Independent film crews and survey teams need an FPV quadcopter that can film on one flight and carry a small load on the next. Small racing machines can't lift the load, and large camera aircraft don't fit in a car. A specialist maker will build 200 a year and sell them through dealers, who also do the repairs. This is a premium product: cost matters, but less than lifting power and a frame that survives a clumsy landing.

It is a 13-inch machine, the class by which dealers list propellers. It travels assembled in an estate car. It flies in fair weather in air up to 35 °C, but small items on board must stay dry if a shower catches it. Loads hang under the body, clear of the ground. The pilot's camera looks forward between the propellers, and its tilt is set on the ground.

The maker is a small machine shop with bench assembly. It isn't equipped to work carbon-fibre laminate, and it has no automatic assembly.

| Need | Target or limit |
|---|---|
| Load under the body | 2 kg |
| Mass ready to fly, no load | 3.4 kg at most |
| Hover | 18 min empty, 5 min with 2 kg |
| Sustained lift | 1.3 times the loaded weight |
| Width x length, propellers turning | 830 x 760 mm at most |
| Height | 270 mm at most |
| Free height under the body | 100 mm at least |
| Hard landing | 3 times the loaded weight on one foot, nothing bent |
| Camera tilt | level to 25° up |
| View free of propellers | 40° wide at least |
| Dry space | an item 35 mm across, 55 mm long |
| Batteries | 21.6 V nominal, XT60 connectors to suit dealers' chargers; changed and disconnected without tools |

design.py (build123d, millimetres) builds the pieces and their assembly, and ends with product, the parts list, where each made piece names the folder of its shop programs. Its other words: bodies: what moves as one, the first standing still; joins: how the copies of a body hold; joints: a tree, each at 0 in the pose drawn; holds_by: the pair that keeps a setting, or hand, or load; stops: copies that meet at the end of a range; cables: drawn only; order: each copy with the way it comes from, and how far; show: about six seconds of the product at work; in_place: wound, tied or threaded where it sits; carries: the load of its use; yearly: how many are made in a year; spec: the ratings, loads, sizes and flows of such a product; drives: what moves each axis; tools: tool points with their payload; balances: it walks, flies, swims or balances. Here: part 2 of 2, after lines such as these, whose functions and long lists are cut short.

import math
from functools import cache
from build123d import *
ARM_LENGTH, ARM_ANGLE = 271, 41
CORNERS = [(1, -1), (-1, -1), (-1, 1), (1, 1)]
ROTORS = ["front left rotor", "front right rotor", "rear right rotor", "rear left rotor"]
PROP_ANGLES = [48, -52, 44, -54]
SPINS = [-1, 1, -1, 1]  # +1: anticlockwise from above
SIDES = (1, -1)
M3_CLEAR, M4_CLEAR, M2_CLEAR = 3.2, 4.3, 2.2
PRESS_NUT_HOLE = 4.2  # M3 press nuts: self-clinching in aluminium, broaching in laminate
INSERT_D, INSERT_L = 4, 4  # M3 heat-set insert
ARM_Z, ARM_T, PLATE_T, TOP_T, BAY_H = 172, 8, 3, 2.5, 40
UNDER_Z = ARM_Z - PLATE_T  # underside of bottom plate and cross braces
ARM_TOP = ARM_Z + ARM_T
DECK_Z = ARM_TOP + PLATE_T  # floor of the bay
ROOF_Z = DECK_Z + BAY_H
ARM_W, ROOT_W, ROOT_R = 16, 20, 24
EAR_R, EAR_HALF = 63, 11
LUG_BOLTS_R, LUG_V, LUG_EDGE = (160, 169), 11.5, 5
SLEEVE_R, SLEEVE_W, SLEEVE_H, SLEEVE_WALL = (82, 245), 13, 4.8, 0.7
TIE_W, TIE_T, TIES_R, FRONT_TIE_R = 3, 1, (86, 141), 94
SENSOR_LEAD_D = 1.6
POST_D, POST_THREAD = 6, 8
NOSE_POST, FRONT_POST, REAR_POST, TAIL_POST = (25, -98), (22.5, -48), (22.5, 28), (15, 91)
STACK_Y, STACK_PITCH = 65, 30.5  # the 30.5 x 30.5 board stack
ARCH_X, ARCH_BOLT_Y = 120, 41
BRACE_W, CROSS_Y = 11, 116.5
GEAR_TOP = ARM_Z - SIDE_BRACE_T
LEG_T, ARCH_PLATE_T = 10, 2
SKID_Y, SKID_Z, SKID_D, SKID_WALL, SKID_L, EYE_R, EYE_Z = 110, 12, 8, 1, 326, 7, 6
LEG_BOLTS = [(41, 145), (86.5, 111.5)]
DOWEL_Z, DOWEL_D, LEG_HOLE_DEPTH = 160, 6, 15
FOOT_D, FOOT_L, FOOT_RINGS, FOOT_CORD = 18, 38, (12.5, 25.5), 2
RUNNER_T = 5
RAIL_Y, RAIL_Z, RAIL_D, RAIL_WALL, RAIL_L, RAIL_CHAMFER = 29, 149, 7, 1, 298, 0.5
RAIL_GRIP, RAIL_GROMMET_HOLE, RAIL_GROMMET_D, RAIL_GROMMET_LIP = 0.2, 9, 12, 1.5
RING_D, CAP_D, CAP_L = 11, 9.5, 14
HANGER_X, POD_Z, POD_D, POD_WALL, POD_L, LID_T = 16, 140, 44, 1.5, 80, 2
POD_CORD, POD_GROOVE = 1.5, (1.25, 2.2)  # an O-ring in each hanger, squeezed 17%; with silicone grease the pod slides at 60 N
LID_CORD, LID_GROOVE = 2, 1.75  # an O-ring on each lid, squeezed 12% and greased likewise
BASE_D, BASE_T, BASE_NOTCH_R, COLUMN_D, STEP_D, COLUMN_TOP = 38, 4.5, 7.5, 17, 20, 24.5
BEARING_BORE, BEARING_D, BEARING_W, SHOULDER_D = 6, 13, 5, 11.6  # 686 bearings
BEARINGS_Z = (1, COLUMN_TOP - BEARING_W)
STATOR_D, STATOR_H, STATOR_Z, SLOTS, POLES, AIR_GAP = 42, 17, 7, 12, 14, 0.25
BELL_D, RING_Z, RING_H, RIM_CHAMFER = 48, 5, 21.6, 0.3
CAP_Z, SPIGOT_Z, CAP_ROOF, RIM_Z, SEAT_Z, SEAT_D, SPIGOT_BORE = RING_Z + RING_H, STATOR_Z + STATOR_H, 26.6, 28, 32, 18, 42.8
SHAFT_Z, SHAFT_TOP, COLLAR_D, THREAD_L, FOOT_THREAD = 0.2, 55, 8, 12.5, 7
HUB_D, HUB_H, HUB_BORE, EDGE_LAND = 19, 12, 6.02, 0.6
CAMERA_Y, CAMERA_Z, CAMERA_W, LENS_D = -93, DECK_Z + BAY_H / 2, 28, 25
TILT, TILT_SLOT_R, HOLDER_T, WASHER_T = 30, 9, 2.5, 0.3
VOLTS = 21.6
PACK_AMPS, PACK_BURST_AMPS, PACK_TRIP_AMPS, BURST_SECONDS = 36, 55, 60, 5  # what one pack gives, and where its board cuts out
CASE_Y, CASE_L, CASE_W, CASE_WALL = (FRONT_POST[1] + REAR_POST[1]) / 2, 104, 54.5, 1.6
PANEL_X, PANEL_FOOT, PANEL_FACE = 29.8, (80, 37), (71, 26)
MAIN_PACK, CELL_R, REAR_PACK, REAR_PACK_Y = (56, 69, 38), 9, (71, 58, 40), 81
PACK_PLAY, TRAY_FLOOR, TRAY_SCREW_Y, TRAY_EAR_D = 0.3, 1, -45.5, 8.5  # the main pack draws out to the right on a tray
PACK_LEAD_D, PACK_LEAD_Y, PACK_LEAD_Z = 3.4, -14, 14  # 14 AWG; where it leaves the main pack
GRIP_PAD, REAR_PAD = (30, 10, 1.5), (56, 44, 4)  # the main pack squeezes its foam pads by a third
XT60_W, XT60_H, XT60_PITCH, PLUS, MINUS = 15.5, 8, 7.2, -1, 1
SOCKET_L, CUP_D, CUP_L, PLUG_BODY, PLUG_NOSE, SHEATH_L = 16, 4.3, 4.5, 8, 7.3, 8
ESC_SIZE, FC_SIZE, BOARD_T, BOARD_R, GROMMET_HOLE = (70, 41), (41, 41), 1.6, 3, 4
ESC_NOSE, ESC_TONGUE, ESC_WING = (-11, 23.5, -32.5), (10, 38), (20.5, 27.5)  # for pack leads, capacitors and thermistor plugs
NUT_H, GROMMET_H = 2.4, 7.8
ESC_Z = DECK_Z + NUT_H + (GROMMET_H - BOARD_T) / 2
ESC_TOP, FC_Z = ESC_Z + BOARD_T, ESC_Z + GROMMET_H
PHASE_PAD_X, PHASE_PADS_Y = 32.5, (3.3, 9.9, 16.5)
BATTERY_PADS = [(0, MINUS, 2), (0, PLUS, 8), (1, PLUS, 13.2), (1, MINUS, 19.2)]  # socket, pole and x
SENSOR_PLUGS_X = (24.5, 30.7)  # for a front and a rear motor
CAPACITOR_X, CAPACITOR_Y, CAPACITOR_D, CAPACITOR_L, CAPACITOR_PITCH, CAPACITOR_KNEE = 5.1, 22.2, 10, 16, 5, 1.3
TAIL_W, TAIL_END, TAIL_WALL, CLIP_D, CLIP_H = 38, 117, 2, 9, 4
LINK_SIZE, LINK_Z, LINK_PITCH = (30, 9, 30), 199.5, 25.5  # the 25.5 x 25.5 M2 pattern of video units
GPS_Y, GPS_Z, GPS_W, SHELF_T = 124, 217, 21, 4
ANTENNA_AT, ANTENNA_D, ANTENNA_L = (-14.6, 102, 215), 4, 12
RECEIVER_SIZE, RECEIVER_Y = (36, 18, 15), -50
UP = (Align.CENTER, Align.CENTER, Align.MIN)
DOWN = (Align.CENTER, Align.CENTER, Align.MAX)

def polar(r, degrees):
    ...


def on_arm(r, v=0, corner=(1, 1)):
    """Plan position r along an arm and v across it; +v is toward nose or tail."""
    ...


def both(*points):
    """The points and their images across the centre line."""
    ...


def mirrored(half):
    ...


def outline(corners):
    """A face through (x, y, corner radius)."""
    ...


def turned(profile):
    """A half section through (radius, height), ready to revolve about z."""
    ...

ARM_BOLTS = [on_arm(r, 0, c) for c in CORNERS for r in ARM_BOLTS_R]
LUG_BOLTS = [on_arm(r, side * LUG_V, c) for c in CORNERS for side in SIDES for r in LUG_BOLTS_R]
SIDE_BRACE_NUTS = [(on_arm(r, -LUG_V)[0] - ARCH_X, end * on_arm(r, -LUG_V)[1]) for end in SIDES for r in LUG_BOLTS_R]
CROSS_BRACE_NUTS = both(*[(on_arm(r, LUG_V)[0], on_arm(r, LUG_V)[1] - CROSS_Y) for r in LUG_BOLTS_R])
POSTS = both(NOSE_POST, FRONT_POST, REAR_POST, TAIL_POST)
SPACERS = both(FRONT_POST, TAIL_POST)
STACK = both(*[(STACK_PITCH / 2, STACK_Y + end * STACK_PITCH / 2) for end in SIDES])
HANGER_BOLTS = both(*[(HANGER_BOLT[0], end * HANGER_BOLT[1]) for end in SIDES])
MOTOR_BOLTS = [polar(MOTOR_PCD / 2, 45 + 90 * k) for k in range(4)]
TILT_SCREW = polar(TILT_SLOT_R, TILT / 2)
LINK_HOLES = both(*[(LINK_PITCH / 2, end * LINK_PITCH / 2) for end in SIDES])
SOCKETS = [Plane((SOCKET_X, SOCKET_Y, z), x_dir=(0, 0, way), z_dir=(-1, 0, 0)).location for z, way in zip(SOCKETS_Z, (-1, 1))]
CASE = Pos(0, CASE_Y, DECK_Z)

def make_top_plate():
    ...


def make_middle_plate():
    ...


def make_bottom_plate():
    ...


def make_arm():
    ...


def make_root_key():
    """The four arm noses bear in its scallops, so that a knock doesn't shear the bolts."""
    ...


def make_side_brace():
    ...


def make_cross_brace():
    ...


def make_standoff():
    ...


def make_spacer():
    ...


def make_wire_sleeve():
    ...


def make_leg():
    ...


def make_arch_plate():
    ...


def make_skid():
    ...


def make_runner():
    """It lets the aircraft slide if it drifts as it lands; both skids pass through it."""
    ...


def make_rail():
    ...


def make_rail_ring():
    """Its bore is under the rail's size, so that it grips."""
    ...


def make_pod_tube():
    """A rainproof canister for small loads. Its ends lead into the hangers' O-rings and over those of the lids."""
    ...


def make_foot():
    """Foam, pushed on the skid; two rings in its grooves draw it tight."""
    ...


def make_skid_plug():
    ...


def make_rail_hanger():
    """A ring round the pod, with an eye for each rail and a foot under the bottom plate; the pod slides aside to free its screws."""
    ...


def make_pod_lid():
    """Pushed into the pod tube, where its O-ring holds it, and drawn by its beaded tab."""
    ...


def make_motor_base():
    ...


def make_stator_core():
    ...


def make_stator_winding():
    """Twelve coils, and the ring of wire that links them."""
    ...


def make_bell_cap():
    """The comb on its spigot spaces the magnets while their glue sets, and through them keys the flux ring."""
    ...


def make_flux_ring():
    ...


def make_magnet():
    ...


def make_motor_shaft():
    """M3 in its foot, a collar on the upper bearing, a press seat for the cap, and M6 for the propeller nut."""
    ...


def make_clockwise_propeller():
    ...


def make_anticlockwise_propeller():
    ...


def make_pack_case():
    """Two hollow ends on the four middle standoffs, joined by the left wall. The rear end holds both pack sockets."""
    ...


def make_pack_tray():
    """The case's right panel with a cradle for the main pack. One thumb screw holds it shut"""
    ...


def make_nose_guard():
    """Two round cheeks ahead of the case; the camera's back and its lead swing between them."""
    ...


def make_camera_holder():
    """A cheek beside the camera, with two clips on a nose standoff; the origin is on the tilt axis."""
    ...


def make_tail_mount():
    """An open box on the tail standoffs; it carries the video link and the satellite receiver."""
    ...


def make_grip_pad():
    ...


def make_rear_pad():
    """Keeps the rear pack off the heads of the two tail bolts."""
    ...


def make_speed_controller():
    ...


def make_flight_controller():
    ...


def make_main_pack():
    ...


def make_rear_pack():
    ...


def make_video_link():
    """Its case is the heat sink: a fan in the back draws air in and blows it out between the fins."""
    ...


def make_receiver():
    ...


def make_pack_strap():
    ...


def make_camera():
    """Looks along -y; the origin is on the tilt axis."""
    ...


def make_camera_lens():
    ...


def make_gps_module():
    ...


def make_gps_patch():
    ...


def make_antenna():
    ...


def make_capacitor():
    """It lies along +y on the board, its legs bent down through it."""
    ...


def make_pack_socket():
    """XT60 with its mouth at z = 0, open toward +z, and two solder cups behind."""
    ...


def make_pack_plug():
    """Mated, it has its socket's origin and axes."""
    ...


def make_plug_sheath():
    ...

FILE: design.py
@cache
def make_cable_tie():
    """Drawn tight round an arm, the sleeve on it and the thermistor lead under it."""
    def loop(out):
        return outline(mirrored([(SENSOR_LEAD_D / 2, -SENSOR_LEAD_D - out, 0), (ARM_W / 2 + out, -0.8 * out, out),
                                 (ARM_W / 2 + out, ARM_T + 0.2 * out, 0),
                                 (SLEEVE_W / 2 + 0.2 + 0.8 * out, ARM_T + SLEEVE_H + out, 2.4 + out)]))

    with BuildPart() as tie:
        with BuildSketch(Plane.YZ):
            add(loop(TIE_T))
            add(loop(0), mode=Mode.SUBTRACT)
        extrude(amount=TIE_W / 2, both=True)
        with Locations((0, ARM_W / 2 - 2, -TIE_T / 2)):
            Box(4.5, 4.5, 3, align=DOWN)
    return tie.part


@cache
def make_rail_cap():
    with BuildPart() as cap:
        Cylinder(CAP_D / 2, CAP_L, align=DOWN)
        fillet(cap.edges().filter_by(GeomType.CIRCLE), 1)
        with Locations((0, 0, -2)):
            Cylinder((RAIL_D - RAIL_GRIP) / 2, CAP_L, align=DOWN, mode=Mode.SUBTRACT)
        Cylinder(CAP_D / 2 - 1.8, 0.8, align=DOWN, mode=Mode.SUBTRACT)
    return cap.part


@cache
def make_rail_grommet():
    """Its groove sits in an arch plate, and its bore grips the rail."""
    bore, groove, lip = (RAIL_D - RAIL_GRIP) / 2, RAIL_GROMMET_HOLE / 2, RAIL_GROMMET_D / 2
    low, high = -RAIL_GROMMET_LIP, ARCH_PLATE_T + RAIL_GROMMET_LIP
    with BuildPart() as grommet:
        revolve(turned([(bore, low), (lip, low), (lip, 0), (groove, 0), (groove, ARCH_PLATE_T), (lip, ARCH_PLATE_T), (lip, high), (bore, high)]), Axis.Z)
        rims = grommet.edges().filter_by(GeomType.CIRCLE).group_by(SortBy.RADIUS)[-1].sort_by(Axis.Z)
        fillet([rims[0], rims[-1]], 1)
    return grommet.part


@cache
def make_grommet():
    low, high = (GROMMET_H - BOARD_T) / 2, (GROMMET_H + BOARD_T) / 2
    with BuildPart() as grommet:
        revolve(turned([(1.5, 0), (2.6, 0), (3, low), (GROMMET_HOLE / 2, low), (GROMMET_HOLE / 2, high), (3, high),
                        (2.6, GROMMET_H), (1.5, GROMMET_H)]), Axis.Z)
    return grommet.part


# ---------------------------------------------------------------- standard parts
def key_socket(top, across, depth):
    return Pos(0, 0, top) * Solid.extrude(Face(Wire.make_polygon([polar(across / math.sqrt(3), 60 * k) for k in range(6)])), (0, 0, -depth))


@cache
def button_screw(d, length):
    """ISO 7380."""
    head, high, key = 0.95 * d, 0.55 * d, {3: 2, 4: 2.5}[d]
    with BuildPart() as screw:
        with BuildSketch(Plane.XZ):
            with BuildLine():
                Polyline((0.42 * d, high), (0, high), (0, -length), (0.38 * d, -length), (d / 2, 0.12 * d - length),
                         (d / 2, 0), (head, 0), (head, 0.15 * high))
                RadiusArc((head, 0.15 * high), (0.42 * d, high), -1.2 * d)
            make_face()
        revolve(axis=Axis.Z)
        add(key_socket(high, key, 0.35 * d), mode=Mode.SUBTRACT)
    return screw.part


@cache
def sunk_screw(length):
    """ISO 10642 M3."""
    with BuildPart() as screw:
        revolve(turned([(0, 0), (3.36, 0), (1.5, -1.86), (1.5, 0.3 - length), (1.2, -length), (0, -length)]), Axis.Z)
        add(key_socket(0, 2, 1.2), mode=Mode.SUBTRACT)
    return screw.part


@cache
def make_thumb_screw():
    """DIN 464 M3 x 6."""
    with BuildPart() as screw:
        revolve(turned([(0, 7.5), (5.7, 7.5), (6, 7.2), (6, 5), (3, 5), (3, 0), (1.5, 0), (1.5, -5.7), (1.2, -6), (0, -6)]), Axis.Z)
    return screw.part


@cache
def make_m2_screw():
    with BuildPart() as screw:
        Cylinder(1.9, 2, align=UP)
        Cylinder(1, 6, align=DOWN)
        add(key_socket(2, 1.5, 1.1), mode=Mode.SUBTRACT)
    return screw.part


@cache
def nut(d, across, hexagon, height):
    """A hexagon nut; a lock nut has a collar above its hexagon."""
    with BuildPart() as part:
        with BuildSketch():
            RegularPolygon(across / 2, 6, major_radius=False)
        extrude(amount=hexagon)
        if height > hexagon:
            revolve(turned([(0, hexagon), (0.47 * across, hexagon), (0.4 * across, height), (0, height)]), Axis.Z)
        Hole(d / 2)
    return part.part


@cache
def press_nut(body_d, shank):
    with BuildPart() as part:
        Cylinder(body_d / 2, 1.5, align=UP)
        Cylinder(PRESS_NUT_HOLE / 2, shank, align=DOWN)
        Hole(1.5)
    return part.part


@cache
def make_insert():
    with BuildPart() as insert:
        Cylinder(INSERT_D / 2, INSERT_L, align=DOWN)
        Hole(1.5)
    return insert.part


@cache
def make_cross_dowel():
    """The slot lies along its thread: it is turned into line and bonded in the leg before the arch is closed."""
    with BuildPart() as dowel:
        Cylinder(DOWEL_D / 2, LEG_T)
        Cylinder(1.5, DOWEL_D, rotation=(90, 0, 0), mode=Mode.SUBTRACT)
        with Locations([(0, 0, end * LEG_T / 2) for end in SIDES]):
            Box(1, DOWEL_D, 2.4, mode=Mode.SUBTRACT)
    return dowel.part


@cache
def annulus(bore, d, height):
    """A washer, or one ring of a bearing."""
    with BuildPart() as part:
        Cylinder(d / 2, height, align=UP)
        Hole(bore / 2)
    return part.part


@cache
def o_ring(bore, cord):
    with BuildPart() as ring:
        Torus((bore + cord) / 2, cord / 2)
    return ring.part


# ---------------------------------------------------------------- places
FLIP = Rot(180, 0, 0)
HALF_TURNS = [Rot(0, 0, 0), Rot(0, 0, 180)]
ALONG_X = Rot(0, 90, 0)
ARMS = [Rot(0, 0, math.degrees(math.atan2(*on_arm(1, 0, c)[::-1]))) for c in CORNERS]
MOTORS = [arm * Pos(ARM_LENGTH, 0, ARM_TOP) for arm in ARMS]
BELLS = [Pos(*on_arm(ARM_LENGTH, 0, c), ARM_TOP) * Rot(0, 0, angle) for c, angle in zip(CORNERS, PROP_ANGLES)]
SIDE_BRACES = [turn * Pos(ARCH_X, 0, GEAR_TOP) for turn in HALF_TURNS]
CROSS_BRACES = [turn * Pos(0, CROSS_Y, UNDER_Z) for turn in HALF_TURNS]
ARCHES = [turn * Plane.YZ.offset(ARCH_X).location for turn in HALF_TURNS]
LEGS = [arch * Rot(0, turn, 0) for arch in ARCHES for turn in (0, 180)]
ARCH_FACE = LEG_T / 2 + ARCH_PLATE_T
SKID_ENDS = [Pos(0, end * SKID_Y, SKID_Z) * turn * ALONG_X for end in SIDES for turn in HALF_TURNS]
RAIL_ENDS = [Pos(0, end * RAIL_Y, RAIL_Z) * turn * ALONG_X for end in SIDES for turn in HALF_TURNS]
POD_ENDS = [Pos(0, 0, POD_Z) * turn * ALONG_X * Pos(0, 0, POD_L / 2) for turn in HALF_TURNS]
FOOT_FROM = SKID_L / 2 - FOOT_L
CAMERA = Pos(0, CAMERA_Y, CAMERA_Z)
CAMERA_SCREWS = [CAMERA * Pos(side * (CAMERA_W / 2 + HOLDER_T), y, z) * Rot(0, side * 90, 0) for y, z in ((0, 0), TILT_SCREW) for side in SIDES]
REAR_PACK_Z = UNDER_Z - REAR_PAD[2] - REAR_PACK[2] / 2
LINK_Y = TAIL_END - TAIL_WALL - LINK_SIZE[1] / 2
TRAY_SCREW = CASE * Pos(-CASE_W / 2, TRAY_SCREW_Y, BAY_H / 2) * Rot(0, -90, 0)
# Parked, both packs are unplugged: the rear pack's plug, then the main pack's. Either plug suits either socket, and the charger.
PLUGS = [Plane((-68, 59, 218), x_dir=(-0.1, 0, -1), z_dir=(1, 0.15, -0.1)).location,
         Plane((-105, -19, 230), x_dir=(1, 0, -0.25), z_dir=(-0.25, 0, -1)).location]

if __name__ == "__main__":
    assembly = Compound(children=[
        Pos(0, 0, ARM_TOP) * make_middle_plate(),  # Middle plate-1
        Pos(0, 0, UNDER_Z) * make_bottom_plate(),  # Bottom plate-1
        Pos(0, 0, ROOF_Z) * make_top_plate(),  # Top plate-1
        Pos(0, 0, ARM_Z) * make_root_key(),  # Root key-1
        *[arm * Pos(0, 0, ARM_Z) * make_arm() for arm in ARMS],  # Arm
        *[place * make_side_brace() for place in SIDE_BRACES],  # Side brace
        *[place * make_cross_brace() for place in CROSS_BRACES],  # Cross brace
        *[Pos(*p, DECK_Z) * make_standoff() for p in POSTS],  # Standoff
        *[Pos(*p, ARM_Z) * make_spacer() for p in SPACERS],  # Spacer
        *[Pos(*p, UNDER_Z) * FLIP * press_nut(5.6, 1.5) for p in ARM_BOLTS],  # Broaching nut
        *[Pos(*p, ARM_Z) * press_nut(5.6, 1.5) for p in HANGER_BOLTS],  # Broaching nut
        *[place * Pos(*p) * FLIP * press_nut(6.3, 0.9) for place in SIDE_BRACES for p in SIDE_BRACE_NUTS],  # Press nut
        *[place * Pos(*p) * FLIP * press_nut(6.3, 0.9) for place in CROSS_BRACES for p in CROSS_BRACE_NUTS],  # Press nut
        *[Pos(*p, DECK_Z) * sunk_screw(16) for p in ARM_BOLTS],  # Arm bolt
        *[Pos(*p, ARM_TOP) * button_screw(3, 14) for p in LUG_BOLTS],  # Brace screw
        *[Pos(*p, ROOF_Z + TOP_T) * button_screw(3, 8) for p in POSTS],  # Plate screw
        *[Pos(*p, ARM_TOP) * FLIP * button_screw(3, 8) for p in both(NOSE_POST)],  # Plate screw
        *[Pos(*p, UNDER_Z - PLATE_T) * FLIP * button_screw(3, 8) for p in HANGER_BOLTS],  # Plate screw
        *[Pos(*p, ARM_TOP) * FLIP * sunk_screw(8) for p in both(REAR_POST)],  # Sunk screw
        *[Pos(*p, UNDER_Z) * FLIP * button_screw(3, 20) for p in SPACERS],  # Through bolt
        *[arm * Pos(SLEEVE_R[0], 0, ARM_TOP + SLEEVE_H / 2) * make_wire_sleeve() for arm in ARMS],  # Wire sleeve
        *[arm * Pos(r, 0, ARM_Z) * make_cable_tie() for arm in ARMS for r in TIES_R],  # Cable tie
        *[arm * Pos(FRONT_TIE_R, 0, ARM_Z) * make_cable_tie() for arm in ARMS[:2]],  # Cable tie

        *[m * make_motor_base() for m in MOTORS],  # Motor base
        *[m * Pos(0, 0, STATOR_Z) * make_stator_core() for m in MOTORS],  # Stator core
        *[m * Pos(0, 0, STATOR_Z) * make_stator_winding() for m in MOTORS],  # Stator winding
        *[m * Pos(0, 0, z) * annulus(8.6, BEARING_D, BEARING_W) for m in MOTORS for z in BEARINGS_Z],  # Bearing outer ring
        *[m * Pos(0, 0, z) * annulus(BEARING_BORE, 8.2, BEARING_W) for m in MOTORS for z in BEARINGS_Z],  # Bearing inner ring
        *[m * Pos(*p, -ARM_T) * FLIP * button_screw(4, 12) for m in MOTORS for p in MOTOR_BOLTS],  # Motor screw
        *[b * make_motor_shaft() for b in BELLS],  # Motor shaft
        *[b * make_bell_cap() for b in BELLS],  # Bell cap
        *[b * Pos(0, 0, RING_Z) * make_flux_ring() for b in BELLS],  # Flux ring
        *[b * Pos(0, 0, STATOR_Z) * Rot(0, 0, k * 360 / POLES) * make_magnet() for b in BELLS for k in range(POLES)],  # Magnet
        *[b * Pos(0, 0, (SHAFT_Z + BEARINGS_Z[0]) / 2) * o_ring(BEARING_BORE, 1) for b in BELLS],  # Preload ring
        *[b * Pos(0, 0, SHAFT_Z - 0.8) * annulus(3.2, 9, 0.8) for b in BELLS],  # Shaft washer
        *[b * Pos(0, 0, SHAFT_Z - 0.8) * FLIP * button_screw(3, 6) for b in BELLS],  # Shaft bolt
        *[b * Pos(0, 0, SEAT_Z) * make_clockwise_propeller() for b in BELLS[0::2]],  # Clockwise propeller
        *[b * Pos(0, 0, SEAT_Z) * make_anticlockwise_propeller() for b in BELLS[1::2]],  # Anticlockwise propeller
        *[b * Pos(0, 0, SEAT_Z + HUB_H) * annulus(6.4, 12, 1.6) for b in BELLS],  # Propeller washer
        *[b * Pos(0, 0, SEAT_Z + HUB_H + 1.6) * nut(6, 10, 5.2, 7) for b in BELLS],  # Propeller nut

        *[place * Pos(0, 0, -LEG_T / 2) * make_leg() for place in LEGS],  # Leg
        *[place * Pos(0, 0, LEG_T / 2) * make_arch_plate() for place in LEGS],  # Arch plate
        *[place * Pos(ARCH_BOLT_Y, DOWEL_Z) * make_cross_dowel() for place in LEGS],  # Cross dowel
        *[place * Pos(ARCH_BOLT_Y, ARM_Z) * Rot(-90, 0, 0) * button_screw(3, 16) for place in LEGS],  # Leg screw
        *[arch * Pos(*p, ARCH_FACE) * button_screw(3, 20) for arch in ARCHES for p in both(*LEG_BOLTS)],  # Through bolt
        *[arch * Pos(*p, -ARCH_FACE) * FLIP * nut(3, 5.5, NUT_H, 4) for arch in ARCHES for p in both(*LEG_BOLTS)],  # Lock nut
        *[arch * Pos(0, 0, -LEG_T / 2 - RUNNER_T) * make_runner() for arch in ARCHES],  # Runner
        *[end * make_skid() for end in SKID_ENDS[::2]],  # Skid
        *[end * Pos(0, 0, FOOT_FROM) * make_foot() for end in SKID_ENDS],  # Foot
        *[end * Pos(0, 0, FOOT_FROM + z) * o_ring(13.5, FOOT_CORD) for end in SKID_ENDS for z in FOOT_RINGS],  # Foot ring
        *[end * Pos(0, 0, SKID_L / 2) * make_skid_plug() for end in SKID_ENDS],  # Skid plug
        *[end * make_rail() for end in RAIL_ENDS[::2]],  # Rail
        *[end * Pos(0, 0, HANGER_X + LEG_T / 2) * make_rail_ring() for end in RAIL_ENDS],  # Rail ring
        *[place * Pos(*p, LEG_T / 2) * make_rail_grommet() for place in LEGS for p in both((RAIL_Y, RAIL_Z))],  # Rail grommet
        *[end * Pos(0, 0, RAIL_L / 2 + 2) * make_rail_cap() for end in RAIL_ENDS],  # Rail cap
        *[turn * make_rail_hanger() for turn in HALF_TURNS],  # Rail hanger
        *[turn * Pos(HANGER_X + LEG_T / 2, 0, POD_Z) * ALONG_X * o_ring(POD_D, POD_CORD) for turn in HALF_TURNS],  # Pod ring
        Pos(0, 0, POD_Z) * ALONG_X * make_pod_tube(),  # Pod tube-1
        *[end * make_pod_lid() for end in POD_ENDS],  # Pod lid
        *[end * Pos(0, 0, -3.35) * o_ring(37.5, LID_CORD) for end in POD_ENDS],  # Lid ring

        *[Pos(*p, ARM_TOP) * FLIP * button_screw(3, 25) for p in STACK],  # Stack screw
        *[Pos(*p, DECK_Z) * nut(3, 5.5, NUT_H, NUT_H) for p in STACK],  # Stack nut
        *[Pos(*p, DECK_Z + NUT_H + k * GROMMET_H) * make_grommet() for k in range(2) for p in STACK],  # Grommet
        *[Pos(*p, DECK_Z + NUT_H + 2 * GROMMET_H) * nut(3, 5.5, NUT_H, 4) for p in STACK],  # Lock nut
        Pos(0, STACK_Y, ESC_Z) * make_speed_controller(),  # Speed controller-1
        Pos(0, STACK_Y, FC_Z) * make_flight_controller(),  # Flight controller-1
        make_tail_mount(),  # Tail mount-1
        *[Pos(side * CAPACITOR_X, STACK_Y + CAPACITOR_Y, ESC_TOP + CAPACITOR_D / 2) * make_capacitor() for side in SIDES],  # Capacitor
        Pos(0, LINK_Y, LINK_Z) * make_video_link(),  # Video link-1
        *[Pos(x, TAIL_END, LINK_Z + z) * Rot(-90, 0, 0) * make_m2_screw() for x, z in LINK_HOLES],  # Link screw
        Pos(*ANTENNA_AT) * make_antenna(),  # Antenna-1
        Pos(0, GPS_Y, GPS_Z) * make_gps_module(),  # GPS module-1
        Pos(0, GPS_Y, GPS_Z + 8) * make_gps_patch(),  # GPS patch-1
        Pos(0, RECEIVER_Y, UNDER_Z - RECEIVER_SIZE[2] / 2) * make_receiver(),  # Receiver-1
        *[place * make_pack_socket() for place in SOCKETS],  # Pack socket
        *[place * make_pack_plug() for place in PLUGS],  # Pack plug
        *[place * Pos(0, 0, PLUG_BODY) * make_plug_sheath() for place in PLUGS],  # Plug sheath
        CASE * make_pack_case(),  # Pack case-1
        CASE * make_pack_tray(),  # Pack tray-1
        TRAY_SCREW * make_insert(),  # Tray insert-1
        TRAY_SCREW * Pos(0, 0, PANEL_X - CASE_W / 2) * make_thumb_screw(),  # Thumb screw-1
        CASE * Pos(0, -CASE_L / 2, BAY_H / 2) * make_nose_guard(),  # Nose guard-1
        *[CASE * Pos(0, end * 25, BAY_H - GRIP_PAD[2]) * make_grip_pad() for end in SIDES],  # Grip pad
        Pos(0, REAR_PACK_Y, UNDER_Z - REAR_PAD[2]) * make_rear_pad(),  # Rear pad-1
        CASE * Pos(0, 0, TRAY_FLOOR + MAIN_PACK[2] / 2) * make_main_pack(),  # Main pack-1
        Pos(0, REAR_PACK_Y, REAR_PACK_Z) * make_rear_pack(),  # Rear pack-1
        Pos(0, REAR_PACK_Y, REAR_PACK_Z) * make_pack_strap(),  # Pack strap-1

        CAMERA * make_camera(),  # Camera-1
        CAMERA * make_camera_lens(),  # Camera lens-1
        *[CAMERA * Rot(0, turn, 0) * make_camera_holder() for turn in (0, 180)],  # Camera holder
        *[place * annulus(M2_CLEAR, 5, WASHER_T) for place in CAMERA_SCREWS],  # Camera washer
        *[place * Pos(0, 0, WASHER_T) * make_m2_screw() for place in CAMERA_SCREWS],  # Camera screw
    ])


# ---------------------------------------------------------------- wiring
def lead(d, finish, *corners, start="frame", bend=3.2):
    """A cable along straight runs through the corners, with bends of so many diameters' radius; its first bend goes with start."""
    points = [Vector(c) for c in corners]
    ways = [(b - a).normalized() for a, b in zip(points, points[1:])]
    through = [(points[0], ways[0])]
    for corner, before, after in zip(points[1:], ways, ways[1:]):
        reach = bend * d * math.tan(math.radians(before.get_angle(after)) / 2)
        through += [(corner - before * reach, before), (corner + after * reach, after)]
    through.append((points[-1], ways[-1]))
    return {"d": d, "finish": finish,
            "through": [[start if k < 3 else "frame", [round(v, 2) for v in at], [round(v, 3) for v in way]] for k, (at, way) in enumerate(through)]}


def phase_lead(corner, k):
    """One of a motor's three leads: down the sleeve, then to its pad at the edge of the speed controller."""
    side, v, low, pad_z, lane = corner[0], 3.3 * (k - 1), ARM_TOP + SLEEVE_H / 2, ESC_TOP + 1.6, 3.2 * (2 - k)
    y = STACK_Y - corner[1] * PHASE_PADS_Y[2 - k]
    way = [(*on_arm(ARM_LENGTH - 13, v, corner), low)]
    if corner[1] > 0:
        way += [(*on_arm(SLEEVE_R[0] - 4, v, corner), low), (side * (PHASE_PAD_X + 7 + lane), y, pad_z)]
    elif side > 0:  # on the deck, along the foot of the case
        x, deck, over = 32 + lane, DECK_Z + 1.7, pad_z + 3.2
        way += [(*on_arm(SLEEVE_R[0] - 2, v, corner), low), (*on_arm(EAR_R + 5, v, corner), deck), (x, -on_arm(EAR_R)[1] + 10.5 + 2.2 * (2 - k), deck),
                (x, 20, deck), (x, 42, over), (x, y - 4.5, over)]
    else:  # under the tray's way out and under the rear arm
        x, under = -48 - lane, UNDER_Z - 3.5
        way += [(*on_arm(SLEEVE_R[0] + 1, v, corner), low), (*on_arm(SLEEVE_R[0] - 8 + 0.4 * lane, v, corner), ARM_TOP + 1.5),
                (x - 8, -29, ARM_TOP + 1.5), (x, 2, under),
                (x, STACK_Y + PHASE_PADS_Y[k], under), (x, STACK_Y + PHASE_PADS_Y[k], pad_z)]
        y = STACK_Y + PHASE_PADS_Y[k]
    return lead(3, "black silicone", *way, (side * PHASE_PAD_X, y, pad_z))


def thermistor_lead(corner):
    """From the winding round the arm's tip, through the ties under the arm, and back along the bottom plate to its plug."""
    side, under, rear = corner[0], ARM_Z - SENSOR_LEAD_D / 2, corner[1] > 0
    way = [(*on_arm(ARM_LENGTH, 13, corner), ARM_TOP + 4), (*on_arm(ARM_LENGTH, 17.5, corner), ARM_TOP - 1),
           (*on_arm(ARM_LENGTH, 17.5, corner), ARM_Z - 4), (*on_arm(ARM_LENGTH - 14, 3, corner), ARM_Z - 5),
           (*on_arm(LUG_BOLTS_R[1] + 10, 0, corner), under)]
    if rear:
        edge, low = side * 40.3, under
        way += [(*on_arm(EAR_R + 7, 0, corner), under), (edge, 58, low)]
    else:
        edge, low = side * 38.3, UNDER_Z - 1
        way += [(*on_arm(EAR_R + 15, 0, corner), under), (*on_arm(EAR_R + 3, -5, corner), low), (edge, -17, low)]
    x, y, turn = side * SENSOR_PLUGS_X[rear], STACK_Y + ESC_WING[1], STACK_Y + ESC_WING[1] + (7 if rear else 10)
    return lead(SENSOR_LEAD_D, "black silicone", *way, (edge, turn, low), (x, turn, ESC_TOP + 1.5), (x, y, ESC_TOP + 1.5))


def pole(place, sign, z):
    """A point on the line of an XT60's PLUS or MINUS contact."""
    return (place * Pos(sign * XT60_PITCH / 2, 0, z)).position

def socket_lead(socket, sign, x):
    """From a solder cup down into its hole in the speed controller's nose; the lowest one lies on its pad."""
    cup = pole(SOCKETS[socket], sign, -SOCKET_L - CUP_L)
    way = [(x, cup.Y, cup.Z), (x, cup.Y, ESC_TOP)] if cup.Z > ESC_TOP + 3 * PACK_LEAD_D else [cup + (3, 0, 0), (x, cup.Y, ESC_TOP + 1.8)]
    return lead(PACK_LEAD_D, POLE_COLOURS[sign], cup, *way)


POLE_COLOURS = {PLUS: "red silicone", MINUS: "black silicone"}
FC_TOP = FC_Z + BOARD_T + 1.5
LINK_FACE = LINK_Y - LINK_SIZE[1] / 2
PLUG_BACK = PLUG_BODY + SHEATH_L

# Supply rails
#   VBAT 21.6 V (25.2 V full), 70 A steady, 100 A for 5 s: two like 6S packs in parallel, each by 14 AWG leads and its own XT60 pair.
#   A pack gives 36 A steadily and 55 A for 5 s. The flight controller reads the shunts' summed current and eases all four throttles
#   together to hold VBAT to its limits; the reserve for a burst fills again only under 70 A. It flies with both packs plugged in.
#   At each start the rotors idle until the drop along each pack's copper track has risen; if one hasn't, they stop. In flight this test is off.
#   Each pack's board balances it and blocks a charge over 12 A, so that a fuller pack can't flood the other; both still discharge
#   Its charge cut-offs, for current and for voltage, wait 0.5 s, so that the packs take the rotors' braking current
#   On the speed controller VBAT has 940 uF of polymer capacitors, two ceramics at each half bridge and a 26 V suppressor.
#   9 V 1.5 A: 36 V converter on the flight controller, to the video link with its fan, and through it to the camera.
#   5 V 1.5 A: 36 V converter on the flight controller, to receiver and GPS. 3.3 V: on each board, for its own chips.
# Loads
#   Motors 1 to 4: a six-transistor bridge each on the speed controller, by three 16 AWG leads; back-EMF gives the rotor's angle
#   and the bridge brakes it. A 0.5 milliohm shunt under each bridge lets its controller hold 25 A, and its comparator cuts the
#   pulse at 40 A. Each winding's thermistor goes to its channel by a twin lead and a keyed plug.
#   Speed controller: DShot, the summed current, each pack's share, and VBAT through a 1 A fuse, by the ribbon to the flight controller.
#   Receiver, GPS, video link: a UART each, on plugs of 4, 6 and 7 pins, so that no 5 V lead fits the 9 V socket.
#   USB-C, for setting up: its data lines pass a TVS array at the socket.
# Stop: the handset's arm switch, or loss of its signal, stops all four bridges. Pulling the two yellow plugs isolates the packs,
#   and a pack is charged by that same plug. Plugged in, neither lead is long enough to reach a propeller.
cables = [
    *[phase_lead(corner, k) for corner in CORNERS for k in range(3)],
    *[thermistor_lead(corner) for corner in CORNERS],
    *[socket_lead(*pad) for pad in BATTERY_PADS],
    # rear pack to its plug, up behind the motor leads
    *[lead(PACK_LEAD_D, POLE_COLOURS[sign], (-REAR_PACK[0] / 2, 93 - 1.8 * sign, 158), (-47, 93 - 1.8 * sign, 158), (-45, 93 - 1.8 * sign, 202 - 2.5 * sign),
           pole(PLUGS[0], sign, PLUG_BACK + 30), pole(PLUGS[0], sign, PLUG_BACK)) for sign in (PLUS, MINUS)],
    # main pack to its plug, both poles in black sleeving
    *[lead(PACK_LEAD_D, "black silicone", (-MAIN_PACK[0] / 2, CASE_Y + PACK_LEAD_Y + 1.8 * sign, DECK_Z + PACK_LEAD_Z),
           (-38, CASE_Y + PACK_LEAD_Y + 1.8 * sign, DECK_Z + PACK_LEAD_Z), (-66, -35 + 1.8 * sign, 190), (-93, -31 + 1.8 * sign, 188 + sign),
           pole(PLUGS[1], sign, PLUG_BACK + 12), pole(PLUGS[1], sign, PLUG_BACK), bend=4.5) for sign in (PLUS, MINUS)],
    # ribbon between the boards
    lead(1, "white plastic", (0, STACK_Y - 20, FC_TOP - GROMMET_H), (0, STACK_Y - 24.2, FC_TOP - GROMMET_H), (0, STACK_Y - 24.2, FC_TOP), (0, STACK_Y - 20, FC_TOP)),
    # flight controller to video link and GPS, each with a loop that lets the board lift off, and to the receiver
    *[lead(1.5, POLE_COLOURS[sign], (-20, STACK_Y + 5 + 0.8 * sign, FC_TOP), (-27.5 - 0.8 * sign, STACK_Y + 5 + 0.8 * sign, FC_TOP), (-22 - 0.8 * sign, 54 + sign, 208 + sign),
           (17, 45 + sign, 217 + sign), (17, 68, 212 + sign), (4, 84, 204 + sign), (4, LINK_FACE, 204 + sign)) for sign in (PLUS, MINUS)],
    lead(1.5, "black plastic", (20, STACK_Y + 6, FC_TOP), (28, STACK_Y + 6, FC_TOP), (20, 56, GPS_Z + 3), (0, 80, GPS_Z + 3), (0, GPS_Y - GPS_W / 2 + 1, GPS_Z + 3)),
    lead(1.5, "black plastic", (-20, STACK_Y - 5, FC_TOP), (-25.5, STACK_Y - 5, FC_TOP), (-28, STACK_Y, 196), (-43.5, STACK_Y, 196), (-43.5, STACK_Y, 164),
         (-30, 44, 164), (0, 40, 165.5), (0, RECEIVER_Y + RECEIVER_SIZE[1] / 2, 165.5)),
    # camera to video link, with a free span that swings as it tilts; and the link's aerial lead
    lead(2, "black plastic", (0, CAMERA_Y + 16, CAMERA_Z + 4), (0, -68.5, CAMERA_Z + 4), (2, -68.5, DECK_Z + 1.1), (29.3, -67, DECK_Z + 1.1), (29.3, 26, DECK_Z + 1.1),
         (29.3, 44, 204), (29.3, 56, 216), (8, 82, 209), (8, LINK_FACE, 209), start="camera"),
    lead(1, "black plastic", (ANTENNA_AT[0], LINK_FACE, 209), (*ANTENNA_AT[:2], 209), ANTENNA_AT),
]


# ---------------------------------------------------------------- product
def copies(name, *numbers):
    return [f"{name}-{n}" for n in numbers]


def series(name, first, count):
    return copies(name, *range(first, first + count))


def put(names, way=(0, 0, 1), travel=40):
    return {"put": names if isinstance(names, list) else [names], "from": [round(v, 4) for v in way], "travel": travel}


def group(name, first, *steps):
    return {"group": name, "steps": [{"put": [first]}, *steps]}


def made(folder, material, finish, **more):
    return {"folder": folder, "material": material, "finish": finish, **more}


def bought(name, finish, material, grams, **more):
    return {"bought": name, "finish": finish, "material": material, "grams": grams, **more}


def thread(male, d, pitch, start, end):
    return {"male": male, "d": d, "pitch": pitch, "from": list(start), "to": list(end)}


ABOVE, BELOW, LEFT, RIGHT, AHEAD, BEHIND = (0, 0, 1), (0, 0, -1), (1, 0, 0), (-1, 0, 0), (0, -1, 0), (0, 1, 0)
PROPELLERS = ["Clockwise propeller-1", "Anticlockwise propeller-1", "Clockwise propeller-2", "Anticlockwise propeller-2"]
LAMINATE, CARBON, BLACK = "phenolic laminate", "#2a2b2d plastic", "#1d1d1f plastic"
ANODISED, DARK_ANODISED = "#1c1c1e anodised", "#2a2b2d anodised"
STATOR = "wound stator 4217, 12 slots, 440 rpm/V, 21.6 V 25 A, with thermistor"
CAMERA_UNIT = "4K FPV camera 28 mm, 9 V 2 W"
GPS_UNIT = "GNSS receiver with compass 21 x 21, 5 V 0.3 W"
PACK_PLUG = "XT60H plug with sheath, 60 A"
PACK = (f"Li-ion pack 6S1P 18650 (tabless Ampace JP30 cells), 21.6 V 3000 mAh {PACK_AMPS} A continuous, {PACK_BURST_AMPS} A for {BURST_SECONDS} s, "
        f"with protection (trips at {PACK_TRIP_AMPS} A, charge cut-offs delayed 0.5 s), balancer and thermistor")


def rotor_parts(n):
    return [*(f"{name}-{n}" for name in ("Motor shaft", "Bell cap", "Flux ring", "Preload ring", "Shaft washer", "Shaft bolt",
                                         "Propeller washer", "Propeller nut")),
            *series("Magnet", POLES * (n - 1) + 1, POLES), *series("Bearing inner ring", 2 * n - 1, 2), PROPELLERS[n - 1]]


def motor_joins(n):
    return [[f"Stator core-{n}", f"Motor base-{n}", "glue"], [f"Motor shaft-{n}", f"Bell cap-{n}", "press"],
            # pressed in with retaining compound
            [f"Bell cap-{n}", f"Flux ring-{n}", "press"],
            *[[ring, f"Motor base-{n}", "press"] for ring in series("Bearing outer ring", 2 * n - 1, 2)],
            # removable thread lock
            [f"Shaft bolt-{n}", f"Motor shaft-{n}", "glue"],
            *[[screw, f"Motor base-{n}", "glue"] for screw in series("Motor screw", 4 * n - 3, 4)],
            # a push fit, held between the collar and the preload ring, so that the bell comes off
            *[[ring, f"Motor shaft-{n}", "press"] for ring in series("Bearing inner ring", 2 * n - 1, 2)],
            *[[magnet, f"Flux ring-{n}", "glue"] for magnet in series("Magnet", POLES * (n - 1) + 1, POLES)]]


def motor_steps(n):
    lower, upper = ([f"Bearing outer ring-{k}", f"Bearing inner ring-{k}"] for k in (2 * n - 1, 2 * n))
    return [group(f"bell {n}", f"Bell cap-{n}", put(f"Motor shaft-{n}", BELOW), put(f"Flux ring-{n}", BELOW),
                  put(series("Magnet", POLES * (n - 1) + 1, POLES), BELOW, 20)),
            group(f"motor {n}", f"Motor base-{n}", put(lower, BELOW, 10), put(upper, ABOVE, 10),
                  put([f"Stator core-{n}", f"Stator winding-{n}"], ABOVE, 25), put(f"@bell {n}"),
                  put(f"Preload ring-{n}", BELOW, 10), put(f"Shaft washer-{n}", BELOW, 10), put(f"Shaft bolt-{n}", BELOW, 12)),
            put(f"@motor {n}"), put(series("Motor screw", 4 * n - 3, 4), BELOW, 20)]


def gear_steps(n):
    """The hanger and the arch on one side: 1 is the left, 2 the right."""
    out, inward = (LEFT, RIGHT) if n == 1 else (RIGHT, LEFT)
    return [group(f"hanger {n}", f"Rail hanger-{n}", put(copies("Rail ring", n, n + 2), out, 15),
                  {"put": [f"Pod ring-{n}"], "in_place": "opened"}),
            put(f"@hanger {n}", BELOW), put(copies("Plate screw", n + 10, n + 12), BELOW, 12),
            group(f"arch {n}", f"Arch plate-{2 * n}", put(series("Leg", 2 * n - 1, 2), out, 15),
                  put(series("Cross dowel", 2 * n - 1, 2), out, 15),
                  put(f"Arch plate-{2 * n - 1}", out, 15), put(series("Through bolt", 4 * n + 1, 4), out, 25),
                  put(series("Lock nut", 4 * n - 3, 4), inward, 12),
                  put(series("Rail grommet", 4 * n - 3, 2), out, 10), put(series("Rail grommet", 4 * n - 1, 2), inward, 10)),
            put(f"@arch {n}", BELOW), put(series("Leg screw", 2 * n - 1, 2), ABOVE, 20)]


def end_steps(n):
    """What is pushed on the ends of pod, rails and skids on one side."""
    out = LEFT if n == 1 else RIGHT
    return [group(f"lid {n}", f"Pod lid-{n}", {"put": [f"Lid ring-{n}"], "in_place": "opened"}), put(f"@lid {n}", out, 15),
            put(copies("Rail cap", n, n + 2), out, 20), put(copies("Foot", n, n + 2), out, 45),
            put(copies("Foot ring", 2 * n - 1, 2 * n, 2 * n + 3, 2 * n + 4), out, 35), put(copies("Skid plug", n, n + 2), out, 15)]


BRACES = copies("Side brace", 1, 2) + copies("Cross brace", 1, 2)

product = {
    "name": "AAF Turbofly X FPV quadcopter",
    "yearly": 200,
    "pieces": {
        "Top plate": made("top_plate", LAMINATE, "#46474a plastic"),
        "Middle plate": made("middle_plate", LAMINATE, CARBON),
        "Bottom plate": made("bottom_plate", LAMINATE, CARBON),
        "Root key": made("root_key", LAMINATE, CARBON),
        "Arm": made("arm", "aluminium 7075-T6", DARK_ANODISED),
        "Side brace": made("side_brace", "aluminium 7075-T6", DARK_ANODISED),
        "Cross brace": made("cross_brace", "aluminium 6061-T6", DARK_ANODISED),
        "Leg": made("leg", LAMINATE, CARBON),
        "Arch plate": made("arch_plate", LAMINATE, CARBON),
        "Runner": made("runner", LAMINATE, CARBON),
        "Skid": made("skid", "aluminium 6061-T6", ANODISED),
        "Rail": made("rail", "aluminium 6061-T6", ANODISED),
        "Standoff": made("standoff", "aluminium 6061-T6", ANODISED,
                         threads=[thread(False, 3, 0.5, (0, 0, 0), (0, 0, POST_THREAD)), thread(False, 3, 0.5, (0, 0, BAY_H), (0, 0, BAY_H - POST_THREAD))]),
        "Spacer": made("spacer", "aluminium 6061-T6", ANODISED),
        "Wire sleeve": made("wire_sleeve", "PVC", BLACK),
        "Foot": made("foot", "foam", "black foam"),
        "Skid plug": made("skid_plug", "aluminium 6061-T6", "aluminium"),
        "Rail ring": made("rail_ring", "rubber EPDM", "black rubber"),
        "Rail hanger": made("rail_hanger", "PA12", BLACK),
        "Pod tube": made("pod_tube", "aluminium 6061-T6", "#4a4b4e anodised"),
        "Pod lid": made("pod_lid", "PA12", CARBON),
        "Motor base": made("motor_base", "aluminium 6061-T6", ANODISED,
                           threads=[thread(False, 4, 0.7, (*p, 0), (*p, BASE_T)) for p in MOTOR_BOLTS]),
        "Bell cap": made("bell_cap", "aluminium 6061-T6", ANODISED),
        "Flux ring": made("flux_ring", "mild steel S235", "#202124 paint"),
        "Motor shaft": made("motor_shaft", "stainless steel 420", "stainless steel",
                            threads=[thread(True, 6, 1, (0, 0, SHAFT_TOP), (0, 0, SHAFT_TOP - THREAD_L)),
                                     thread(False, 3, 0.5, (0, 0, SHAFT_Z), (0, 0, SHAFT_Z + FOOT_THREAD))]),
        "Clockwise propeller": made("clockwise_propeller", "PA6-GF30", "#38383b plastic"),
        "Anticlockwise propeller": made("anticlockwise_propeller", "PA6-GF30", "#38383b plastic"),
        "Pack case": made("pack_case", "PA12", "#435232 plastic"),
        "Pack tray": made("pack_tray", "PA12", "#435232 plastic"),
        "Nose guard": made("nose_guard", "PA12", BLACK),
        "Camera holder": made("camera_holder", "PA12", BLACK),
        "Tail mount": made("tail_mount", "PA12", BLACK),
        "Grip pad": made("grip_pad", "foam", "black foam"),
        "Rear pad": made("rear_pad", "rubber EPDM", "black rubber"),
        "Speed controller": made("speed_controller", "FR4", "black plastic"),
        "Flight controller": made("flight_controller", "FR4", "black plastic"),

        "Stator core": bought(STATOR, "#2f6b4a paint", "electrical steel", 85),
        "Stator winding": bought(STATOR, "copper", "copper", 55),
        "Magnet": bought("NdFeB arc magnet N48SH 17 x 7.6 x 1", "nickel", "neodymium", 0.94),
        "Bearing outer ring": {"bought": "BEARING 686"},
        "Bearing inner ring": {"bought": "BEARING 686"},
        "Preload ring": {"bought": "ORING 6x1"},
        "Foot ring": {"bought": "ORING 13.5x2", "finish": "#1f5fae rubber"},
        "Lid ring": {"bought": "ORING 37.5x2"},
        "Pod ring": {"bought": "ORING 44x1.5"},
        "Shaft washer": bought("washer ISO 7093 M3", "stainless steel", "steel", 0.35),
        "Shaft bolt": {"bought": "ISO7380 M3x6"},
        "Motor screw": {"bought": "ISO7380 M4x12", "finish": "blackened steel"},
        "Propeller washer": {"bought": "ISO7089 M6", "finish": "blackened steel"},
        "Propeller nut": {"bought": "ISO7040 M6"},
        "Press nut": {"bought": "CLINCH M3", "finish": "blackened steel"},  # the hardened kind, for 7075
        "Broaching nut": bought("broaching nut M3 for laminate, knurled shank", "zinc steel", "steel", 0.3,
                                threads=[thread(False, 3, 0.5, (0, 0, 1.5), (0, 0, -1.5))]),
        "Arm bolt": {"bought": "ISO10642 M3x16", "finish": "blackened steel"},
        "Tray insert": {"bought": "INSERT M3x4"},
        "Thumb screw": bought("knurled thumb screw DIN 464 M3x6", "blackened steel", "steel", 3.6, threads=[thread(True, 3, 0.5, (0, 0, 0), (0, 0, -6))]),
        "Leg screw": {"bought": "ISO7380 M3x16", "finish": "stainless steel"},
        "Brace screw": {"bought": "ISO7380 M3x14", "finish": "stainless steel"},
        "Plate screw": {"bought": "ISO7380 M3x8", "finish": "stainless steel"},
        "Through bolt": {"bought": "ISO7380 M3x20", "finish": "blackened steel"},
        "Stack screw": {"bought": "ISO7380 M3x25"},
        "Sunk screw": {"bought": "ISO10642 M3x8"},
        "Camera screw": {"bought": "ISO4762 M2x6", "finish": "blackened steel"},
        "Link screw": {"bought": "ISO4762 M2x6", "finish": "blackened steel"},
        "Camera washer": {"bought": "ISO7089 M2", "finish": "blackened steel"},
        "Stack nut": {"bought": "ISO4032 M3"},
        "Lock nut": {"bought": "ISO10511 M3", "finish": "blackened steel"},
        "Cross dowel": bought("slotted cross dowel M3, 6 x 10", "zinc steel", "steel", 1.9,
                              threads=[thread(False, 3, 0.5, (0, DOWEL_D / 2, 0), (0, -DOWEL_D / 2, 0))]),
        "Grommet": bought("silicone stack grommet M3 for 4 mm holes", "red silicone", "silicone", 0.15),
        "Cable tie": bought("cable tie 3 x 100", BLACK, "PA6", 0.3, flexible=True),
        "Rail grommet": bought("rubber grommet for 7 mm tube, 9 mm hole, 2 mm panel", "black rubber", "rubber", 0.3),
        "Rail cap": bought("rubber end cap for 7 mm tube", "black rubber", "rubber", 0.6),
        "Pack strap": bought("hook-and-loop battery strap 20 x 250", "black fabric", "fabric", 6),
        "Main pack": bought(f"{PACK}, shrink-wrapped", "#3a3d40 plastic", "lithium ion", 320),
        "Rear pack": bought(f"{PACK}, hard case", "#2b2b2e plastic", "lithium ion", 335),
        "Pack socket": bought("XT60 socket, black, 60 A", BLACK, "PA6", 3.5),
        "Pack plug": bought(PACK_PLUG, "#f0b232 plastic", "PA6", 4),
        "Plug sheath": bought(PACK_PLUG, "#55565a plastic", "PA6", 1),
        "Capacitor": bought("polymer hybrid capacitor 470 uF 35 V, 10 x 16", BLACK, "aluminium", 2),
        "Video link": bought("digital video transmitter 5.8 GHz 30 x 30 with heat sink and fan, 9 V 5 W", "dark grey paint", "aluminium", 18,
                             threads=[thread(False, 2, 0.4, (x, LINK_SIZE[1] / 2, z), (x, -LINK_SIZE[1] / 2, z)) for x, z in LINK_HOLES]),
        "Antenna": bought("5.8 GHz stub antenna", BLACK, "ABS", 0.5),
        "Receiver": bought("2.4 GHz control receiver with built-in antenna, 5 V 0.5 W", BLACK, "ABS", 12),
        "GPS module": bought(GPS_UNIT, "#c9bfa8 paint", "steel", 5),
        "GPS patch": bought(GPS_UNIT, "#6a7288 paint", "ceramic", 7),
        "Camera": bought(CAMERA_UNIT, BLACK, "aluminium", 36,
                         threads=[thread(False, 2, 0.4, (side * CAMERA_W / 2, y, z), (side * (CAMERA_W / 2 - 5), y, z))
                                  for y, z in ((0, 0), TILT_SCREW) for side in SIDES]),
        "Camera lens": bought(CAMERA_UNIT, "#0d1414 plastic", "glass", 2),
    },
    "bodies": {"frame": ["Middle plate-1"], **{name: rotor_parts(n) for n, name in enumerate(ROTORS, 1)},
               "camera": ["Camera-1", "Camera lens-1", *series("Camera washer", 1, 4), *series("Camera screw", 1, 4)]},
    # Every screw in a standoff, press nut, dowel or tapped hole is set with removable thread lock.
    "joins": [
        *[join for n in range(1, 5) for join in motor_joins(n)],
        *[[name, "Bottom plate-1", "press"] for name in series("Broaching nut", 1, 12)],
        *[[name, brace, "press"] for k, brace in enumerate(BRACES) for name in series("Press nut", 1 + 4 * k, 4)],
        *[[f"Cable tie-{tie}", f"Arm-{arm}", "tie"] for tie, arm in enumerate((1, 1, 2, 2, 3, 3, 4, 4, 1, 2), 1)],
        *[[f"Cable tie-{2 * arm}", f"Wire sleeve-{arm}", "tie"] for arm in range(1, 5)],
        *[[f"Skid-{skid}", f"Leg-{leg}", "glue"] for skid, leg in ((1, 1), (1, 4), (2, 2), (2, 3))],
        *[[f"Runner-{n}", f"Skid-{skid}", "glue"] for n in (1, 2) for skid in (1, 2)],
        *[[f"{name}-{n}", f"{on}-{(n + 1) // 2}", how] for n in range(1, 5)
          for name, on, how in (("Foot", "Skid", "press"), ("Skid plug", "Skid", "glue"), ("Rail cap", "Rail", "press"))],
        *[[f"Foot ring-{n}", f"Foot-{(n + 1) // 2}", "press"] for n in range(1, 9)],
        *[[f"Cross dowel-{n}", f"Leg-{n}", "glue"] for n in range(1, 5)],
        *[[f"Rail ring-{n}", held, "press"] for n in range(1, 5) for held in (f"Rail-{(n + 1) // 2}", f"Rail hanger-{2 - n % 2}")],
        *[[f"Rail grommet-{n}", held, "press"] for n, rail in enumerate((1, 2, 2, 1, 2, 1, 1, 2), 1) for held in (f"Rail-{rail}", f"Arch plate-{(n + 1) // 2}")],
        *[[f"{ring}-{n}", held, "press"] for n in (1, 2) for ring, seat in (("Pod ring", "Rail hanger"), ("Lid ring", "Pod lid"))
          for held in (f"{seat}-{n}", "Pod tube-1")],
        *[[name, "Pack case-1", "glue"] for name in ("Pack socket-1", "Pack socket-2", "Nose guard-1")], ["Tray insert-1", "Pack case-1", "press"],
        *[[f"Capacitor-{n}", "Speed controller-1", "solder"] for n in (1, 2)], ["Antenna-1", "Tail mount-1", "glue"],
        # self-adhesive pads and foam tape
        *[[f"Grip pad-{n}", "Top plate-1", "glue"] for n in (1, 2)], ["GPS module-1", "Tail mount-1", "glue"],
        ["Rear pad-1", "Bottom plate-1", "glue"], ["Receiver-1", "Bottom plate-1", "glue"],
        *[[screw, "Camera-1", "glue"] for screw in series("Camera screw", 1, 4)],  # removable thread lock
        ["Pack strap-1", "Rear pack-1", "tie"], ["Pack strap-1", "Bottom plate-1", "tie"],  # closed by hook and loop
    ],
    "joints": [
        *[{"name": name, "type": "hinge", "on": "frame", "moves": name, "at": [*on_arm(ARM_LENGTH, 0, corner), ARM_TOP + COLUMN_TOP], "axis": [0, 0, 1]}
          for name, corner in zip(ROTORS, CORNERS)],
        {"name": "camera tilt", "type": "hinge", "on": "frame", "moves": "camera", "at": [0, CAMERA_Y, CAMERA_Z], "axis": [-1, 0, 0],
         "range": [0, TILT], "holds_by": ["Camera washer-3", "Camera holder-1"]},
    ],
    "stops": [{"joint": "camera tilt", "at": at, "between": ["Camera screw-3", "Camera holder-1"]} for at in (0, TILT)],
    # 440 rpm/V gives 0.022 N m/A: 0.42 N m at 19 A, 0.55 N m at 25 A, where the propeller turns at 8400 rpm and lifts 2.5 kg
    "drives": [{"joint": name, "by": [f"Stator core-{n}", f"Flux ring-{n}"], "rated": 0.42, "peak": 0.55, "speed": 8400 * 6, "brake": False}
               for n, name in enumerate(ROTORS, 1)],
    "tools": [{"on": "Rail-1", "at": [0, 0, RAIL_Z], "payload_kg": 2}],  # the load is hooked on both rails, at each side of the pod
    "balances": True,
    "carries": [{"on": ["Rail-1", "Rail-2"], "newtons": 20}],
    "cables": cables,
    "order": [
        {"put": ["Middle plate-1"]},
        put(series("Stack screw", 1, 4), BELOW, 30), put(series("Stack nut", 1, 4), ABOVE, 30),
        put(copies("Standoff", 1, 2, 5, 6)), put(copies("Sunk screw", 1, 2), BELOW, 12), put(copies("Plate screw", 9, 10), BELOW, 12),
        put("Root key-1", BELOW), put(series("Arm", 1, 4), BELOW), put(series("Spacer", 1, 4), BELOW),
        group("bottom plate", "Bottom plate-1", put(series("Broaching nut", 1, 8), BELOW, 10), put(series("Broaching nut", 9, 4), ABOVE, 10)),
        put("@bottom plate", BELOW), put(series("Arm bolt", 1, 8), ABOVE, 20), put(copies("Standoff", 3, 4, 7, 8)), put(series("Through bolt", 1, 4), BELOW, 25),
        *[step for k, brace in enumerate(BRACES)
          for step in (group(f"brace {k + 1}", brace, put(series("Press nut", 1 + 4 * k, 4), BELOW, 10)), put(f"@brace {k + 1}", BELOW))],
        put(series("Brace screw", 1, 16), ABOVE, 20),
        # Each bell is balanced with putty once its magnets have set, and each propeller by sanding a blade
        *[step for n in range(1, 5) for step in motor_steps(n)],
        put(series("Wire sleeve", 1, 4)), {"put": series("Cable tie", 1, 10), "in_place": "tied"},
        group("speed controller", "Speed controller-1", put("Capacitor-1", ABOVE, 12), put("Capacitor-2", ABOVE, 12),
              put(series("Grommet", 1, 4), ABOVE, 10)),
        put("@speed controller"),
        group("case", "Pack case-1", put("Tray insert-1", RIGHT, 10), put(copies("Pack socket", 1, 2), RIGHT, 25), put("Nose guard-1", AHEAD, 10)),
        put("@case", ABOVE, 45),
        # The motors' and the sockets' leads are soldered now; their pads lie outside the flight controller, and all other leads have plugs.
        group("flight controller", "Flight controller-1", put(series("Grommet", 5, 4), ABOVE, 10)), put("@flight controller"),
        put(series("Lock nut", 9, 4), ABOVE, 10),
        group("tail", "Tail mount-1", put("Video link-1", BELOW), put(series("Link screw", 1, 4), BEHIND, 10), put("Antenna-1"),
              put(["GPS module-1", "GPS patch-1"])),
        put("@tail", ABOVE, 45),
        {"group": "camera", "steps": [{"put": ["Camera-1", "Camera lens-1"]}, put("Camera holder-1", LEFT, 10), put("Camera holder-2", RIGHT, 10),
                                      put(copies("Camera washer", 1, 3), LEFT, 10), put(copies("Camera washer", 2, 4), RIGHT, 10),
                                      put(copies("Camera screw", 1, 3), LEFT, 15), put(copies("Camera screw", 2, 4), RIGHT, 15)]},
        put("@camera", ABOVE, 45),
        group("top plate", "Top plate-1", put(copies("Grip pad", 1, 2), BELOW, 10)), put("@top plate"), put(series("Plate screw", 1, 8), ABOVE, 12),
        put("Receiver-1", BELOW), put("Rear pad-1", BELOW),
        *gear_steps(1)[:3], *gear_steps(2)[:3], put("Pod tube-1", LEFT, 75), *gear_steps(1)[3:], *gear_steps(2)[3:],
        put(copies("Rail", 1, 2), LEFT, RAIL_L), put("Runner-1", RIGHT), put("Runner-2", LEFT),
        put(copies("Skid", 1, 2), LEFT, SKID_L), *end_steps(1), *end_steps(2),
        put(PROPELLERS), put(series("Propeller washer", 1, 4), ABOVE, 15), put(series("Propeller nut", 1, 4), ABOVE, 15),
        # The packs go in last, unplugged.
        group("tray", "Pack tray-1", put("Main pack-1", (0.7071, 0, 0.7071), 60)), put("@tray", RIGHT, 60), put("Thumb screw-1", RIGHT, 10),
        put("Rear pack-1", BELOW), {"put": ["Pack strap-1"], "in_place": "wound"},
        put(["Pack plug-1", "Plug sheath-1"]), put(["Pack plug-2", "Plug sheath-2"]),
    ],
    "show": [
        {"move": {"camera tilt": TILT}, "seconds": 1},
        {"move": {name: 360 * spin for name, spin in zip(ROTORS, SPINS)}, "seconds": 1.5},
        {"move": {**{name: 2520 * spin for name, spin in zip(ROTORS, SPINS)}, "camera tilt": 0}, "seconds": 3.5, "steady": True},
    ],
    # The packs' 130 Wh give 18 minutes of hover at 385 W, with a tenth in reserve.
    "spec": {"grams": 3170, "volts": VOLTS},
}
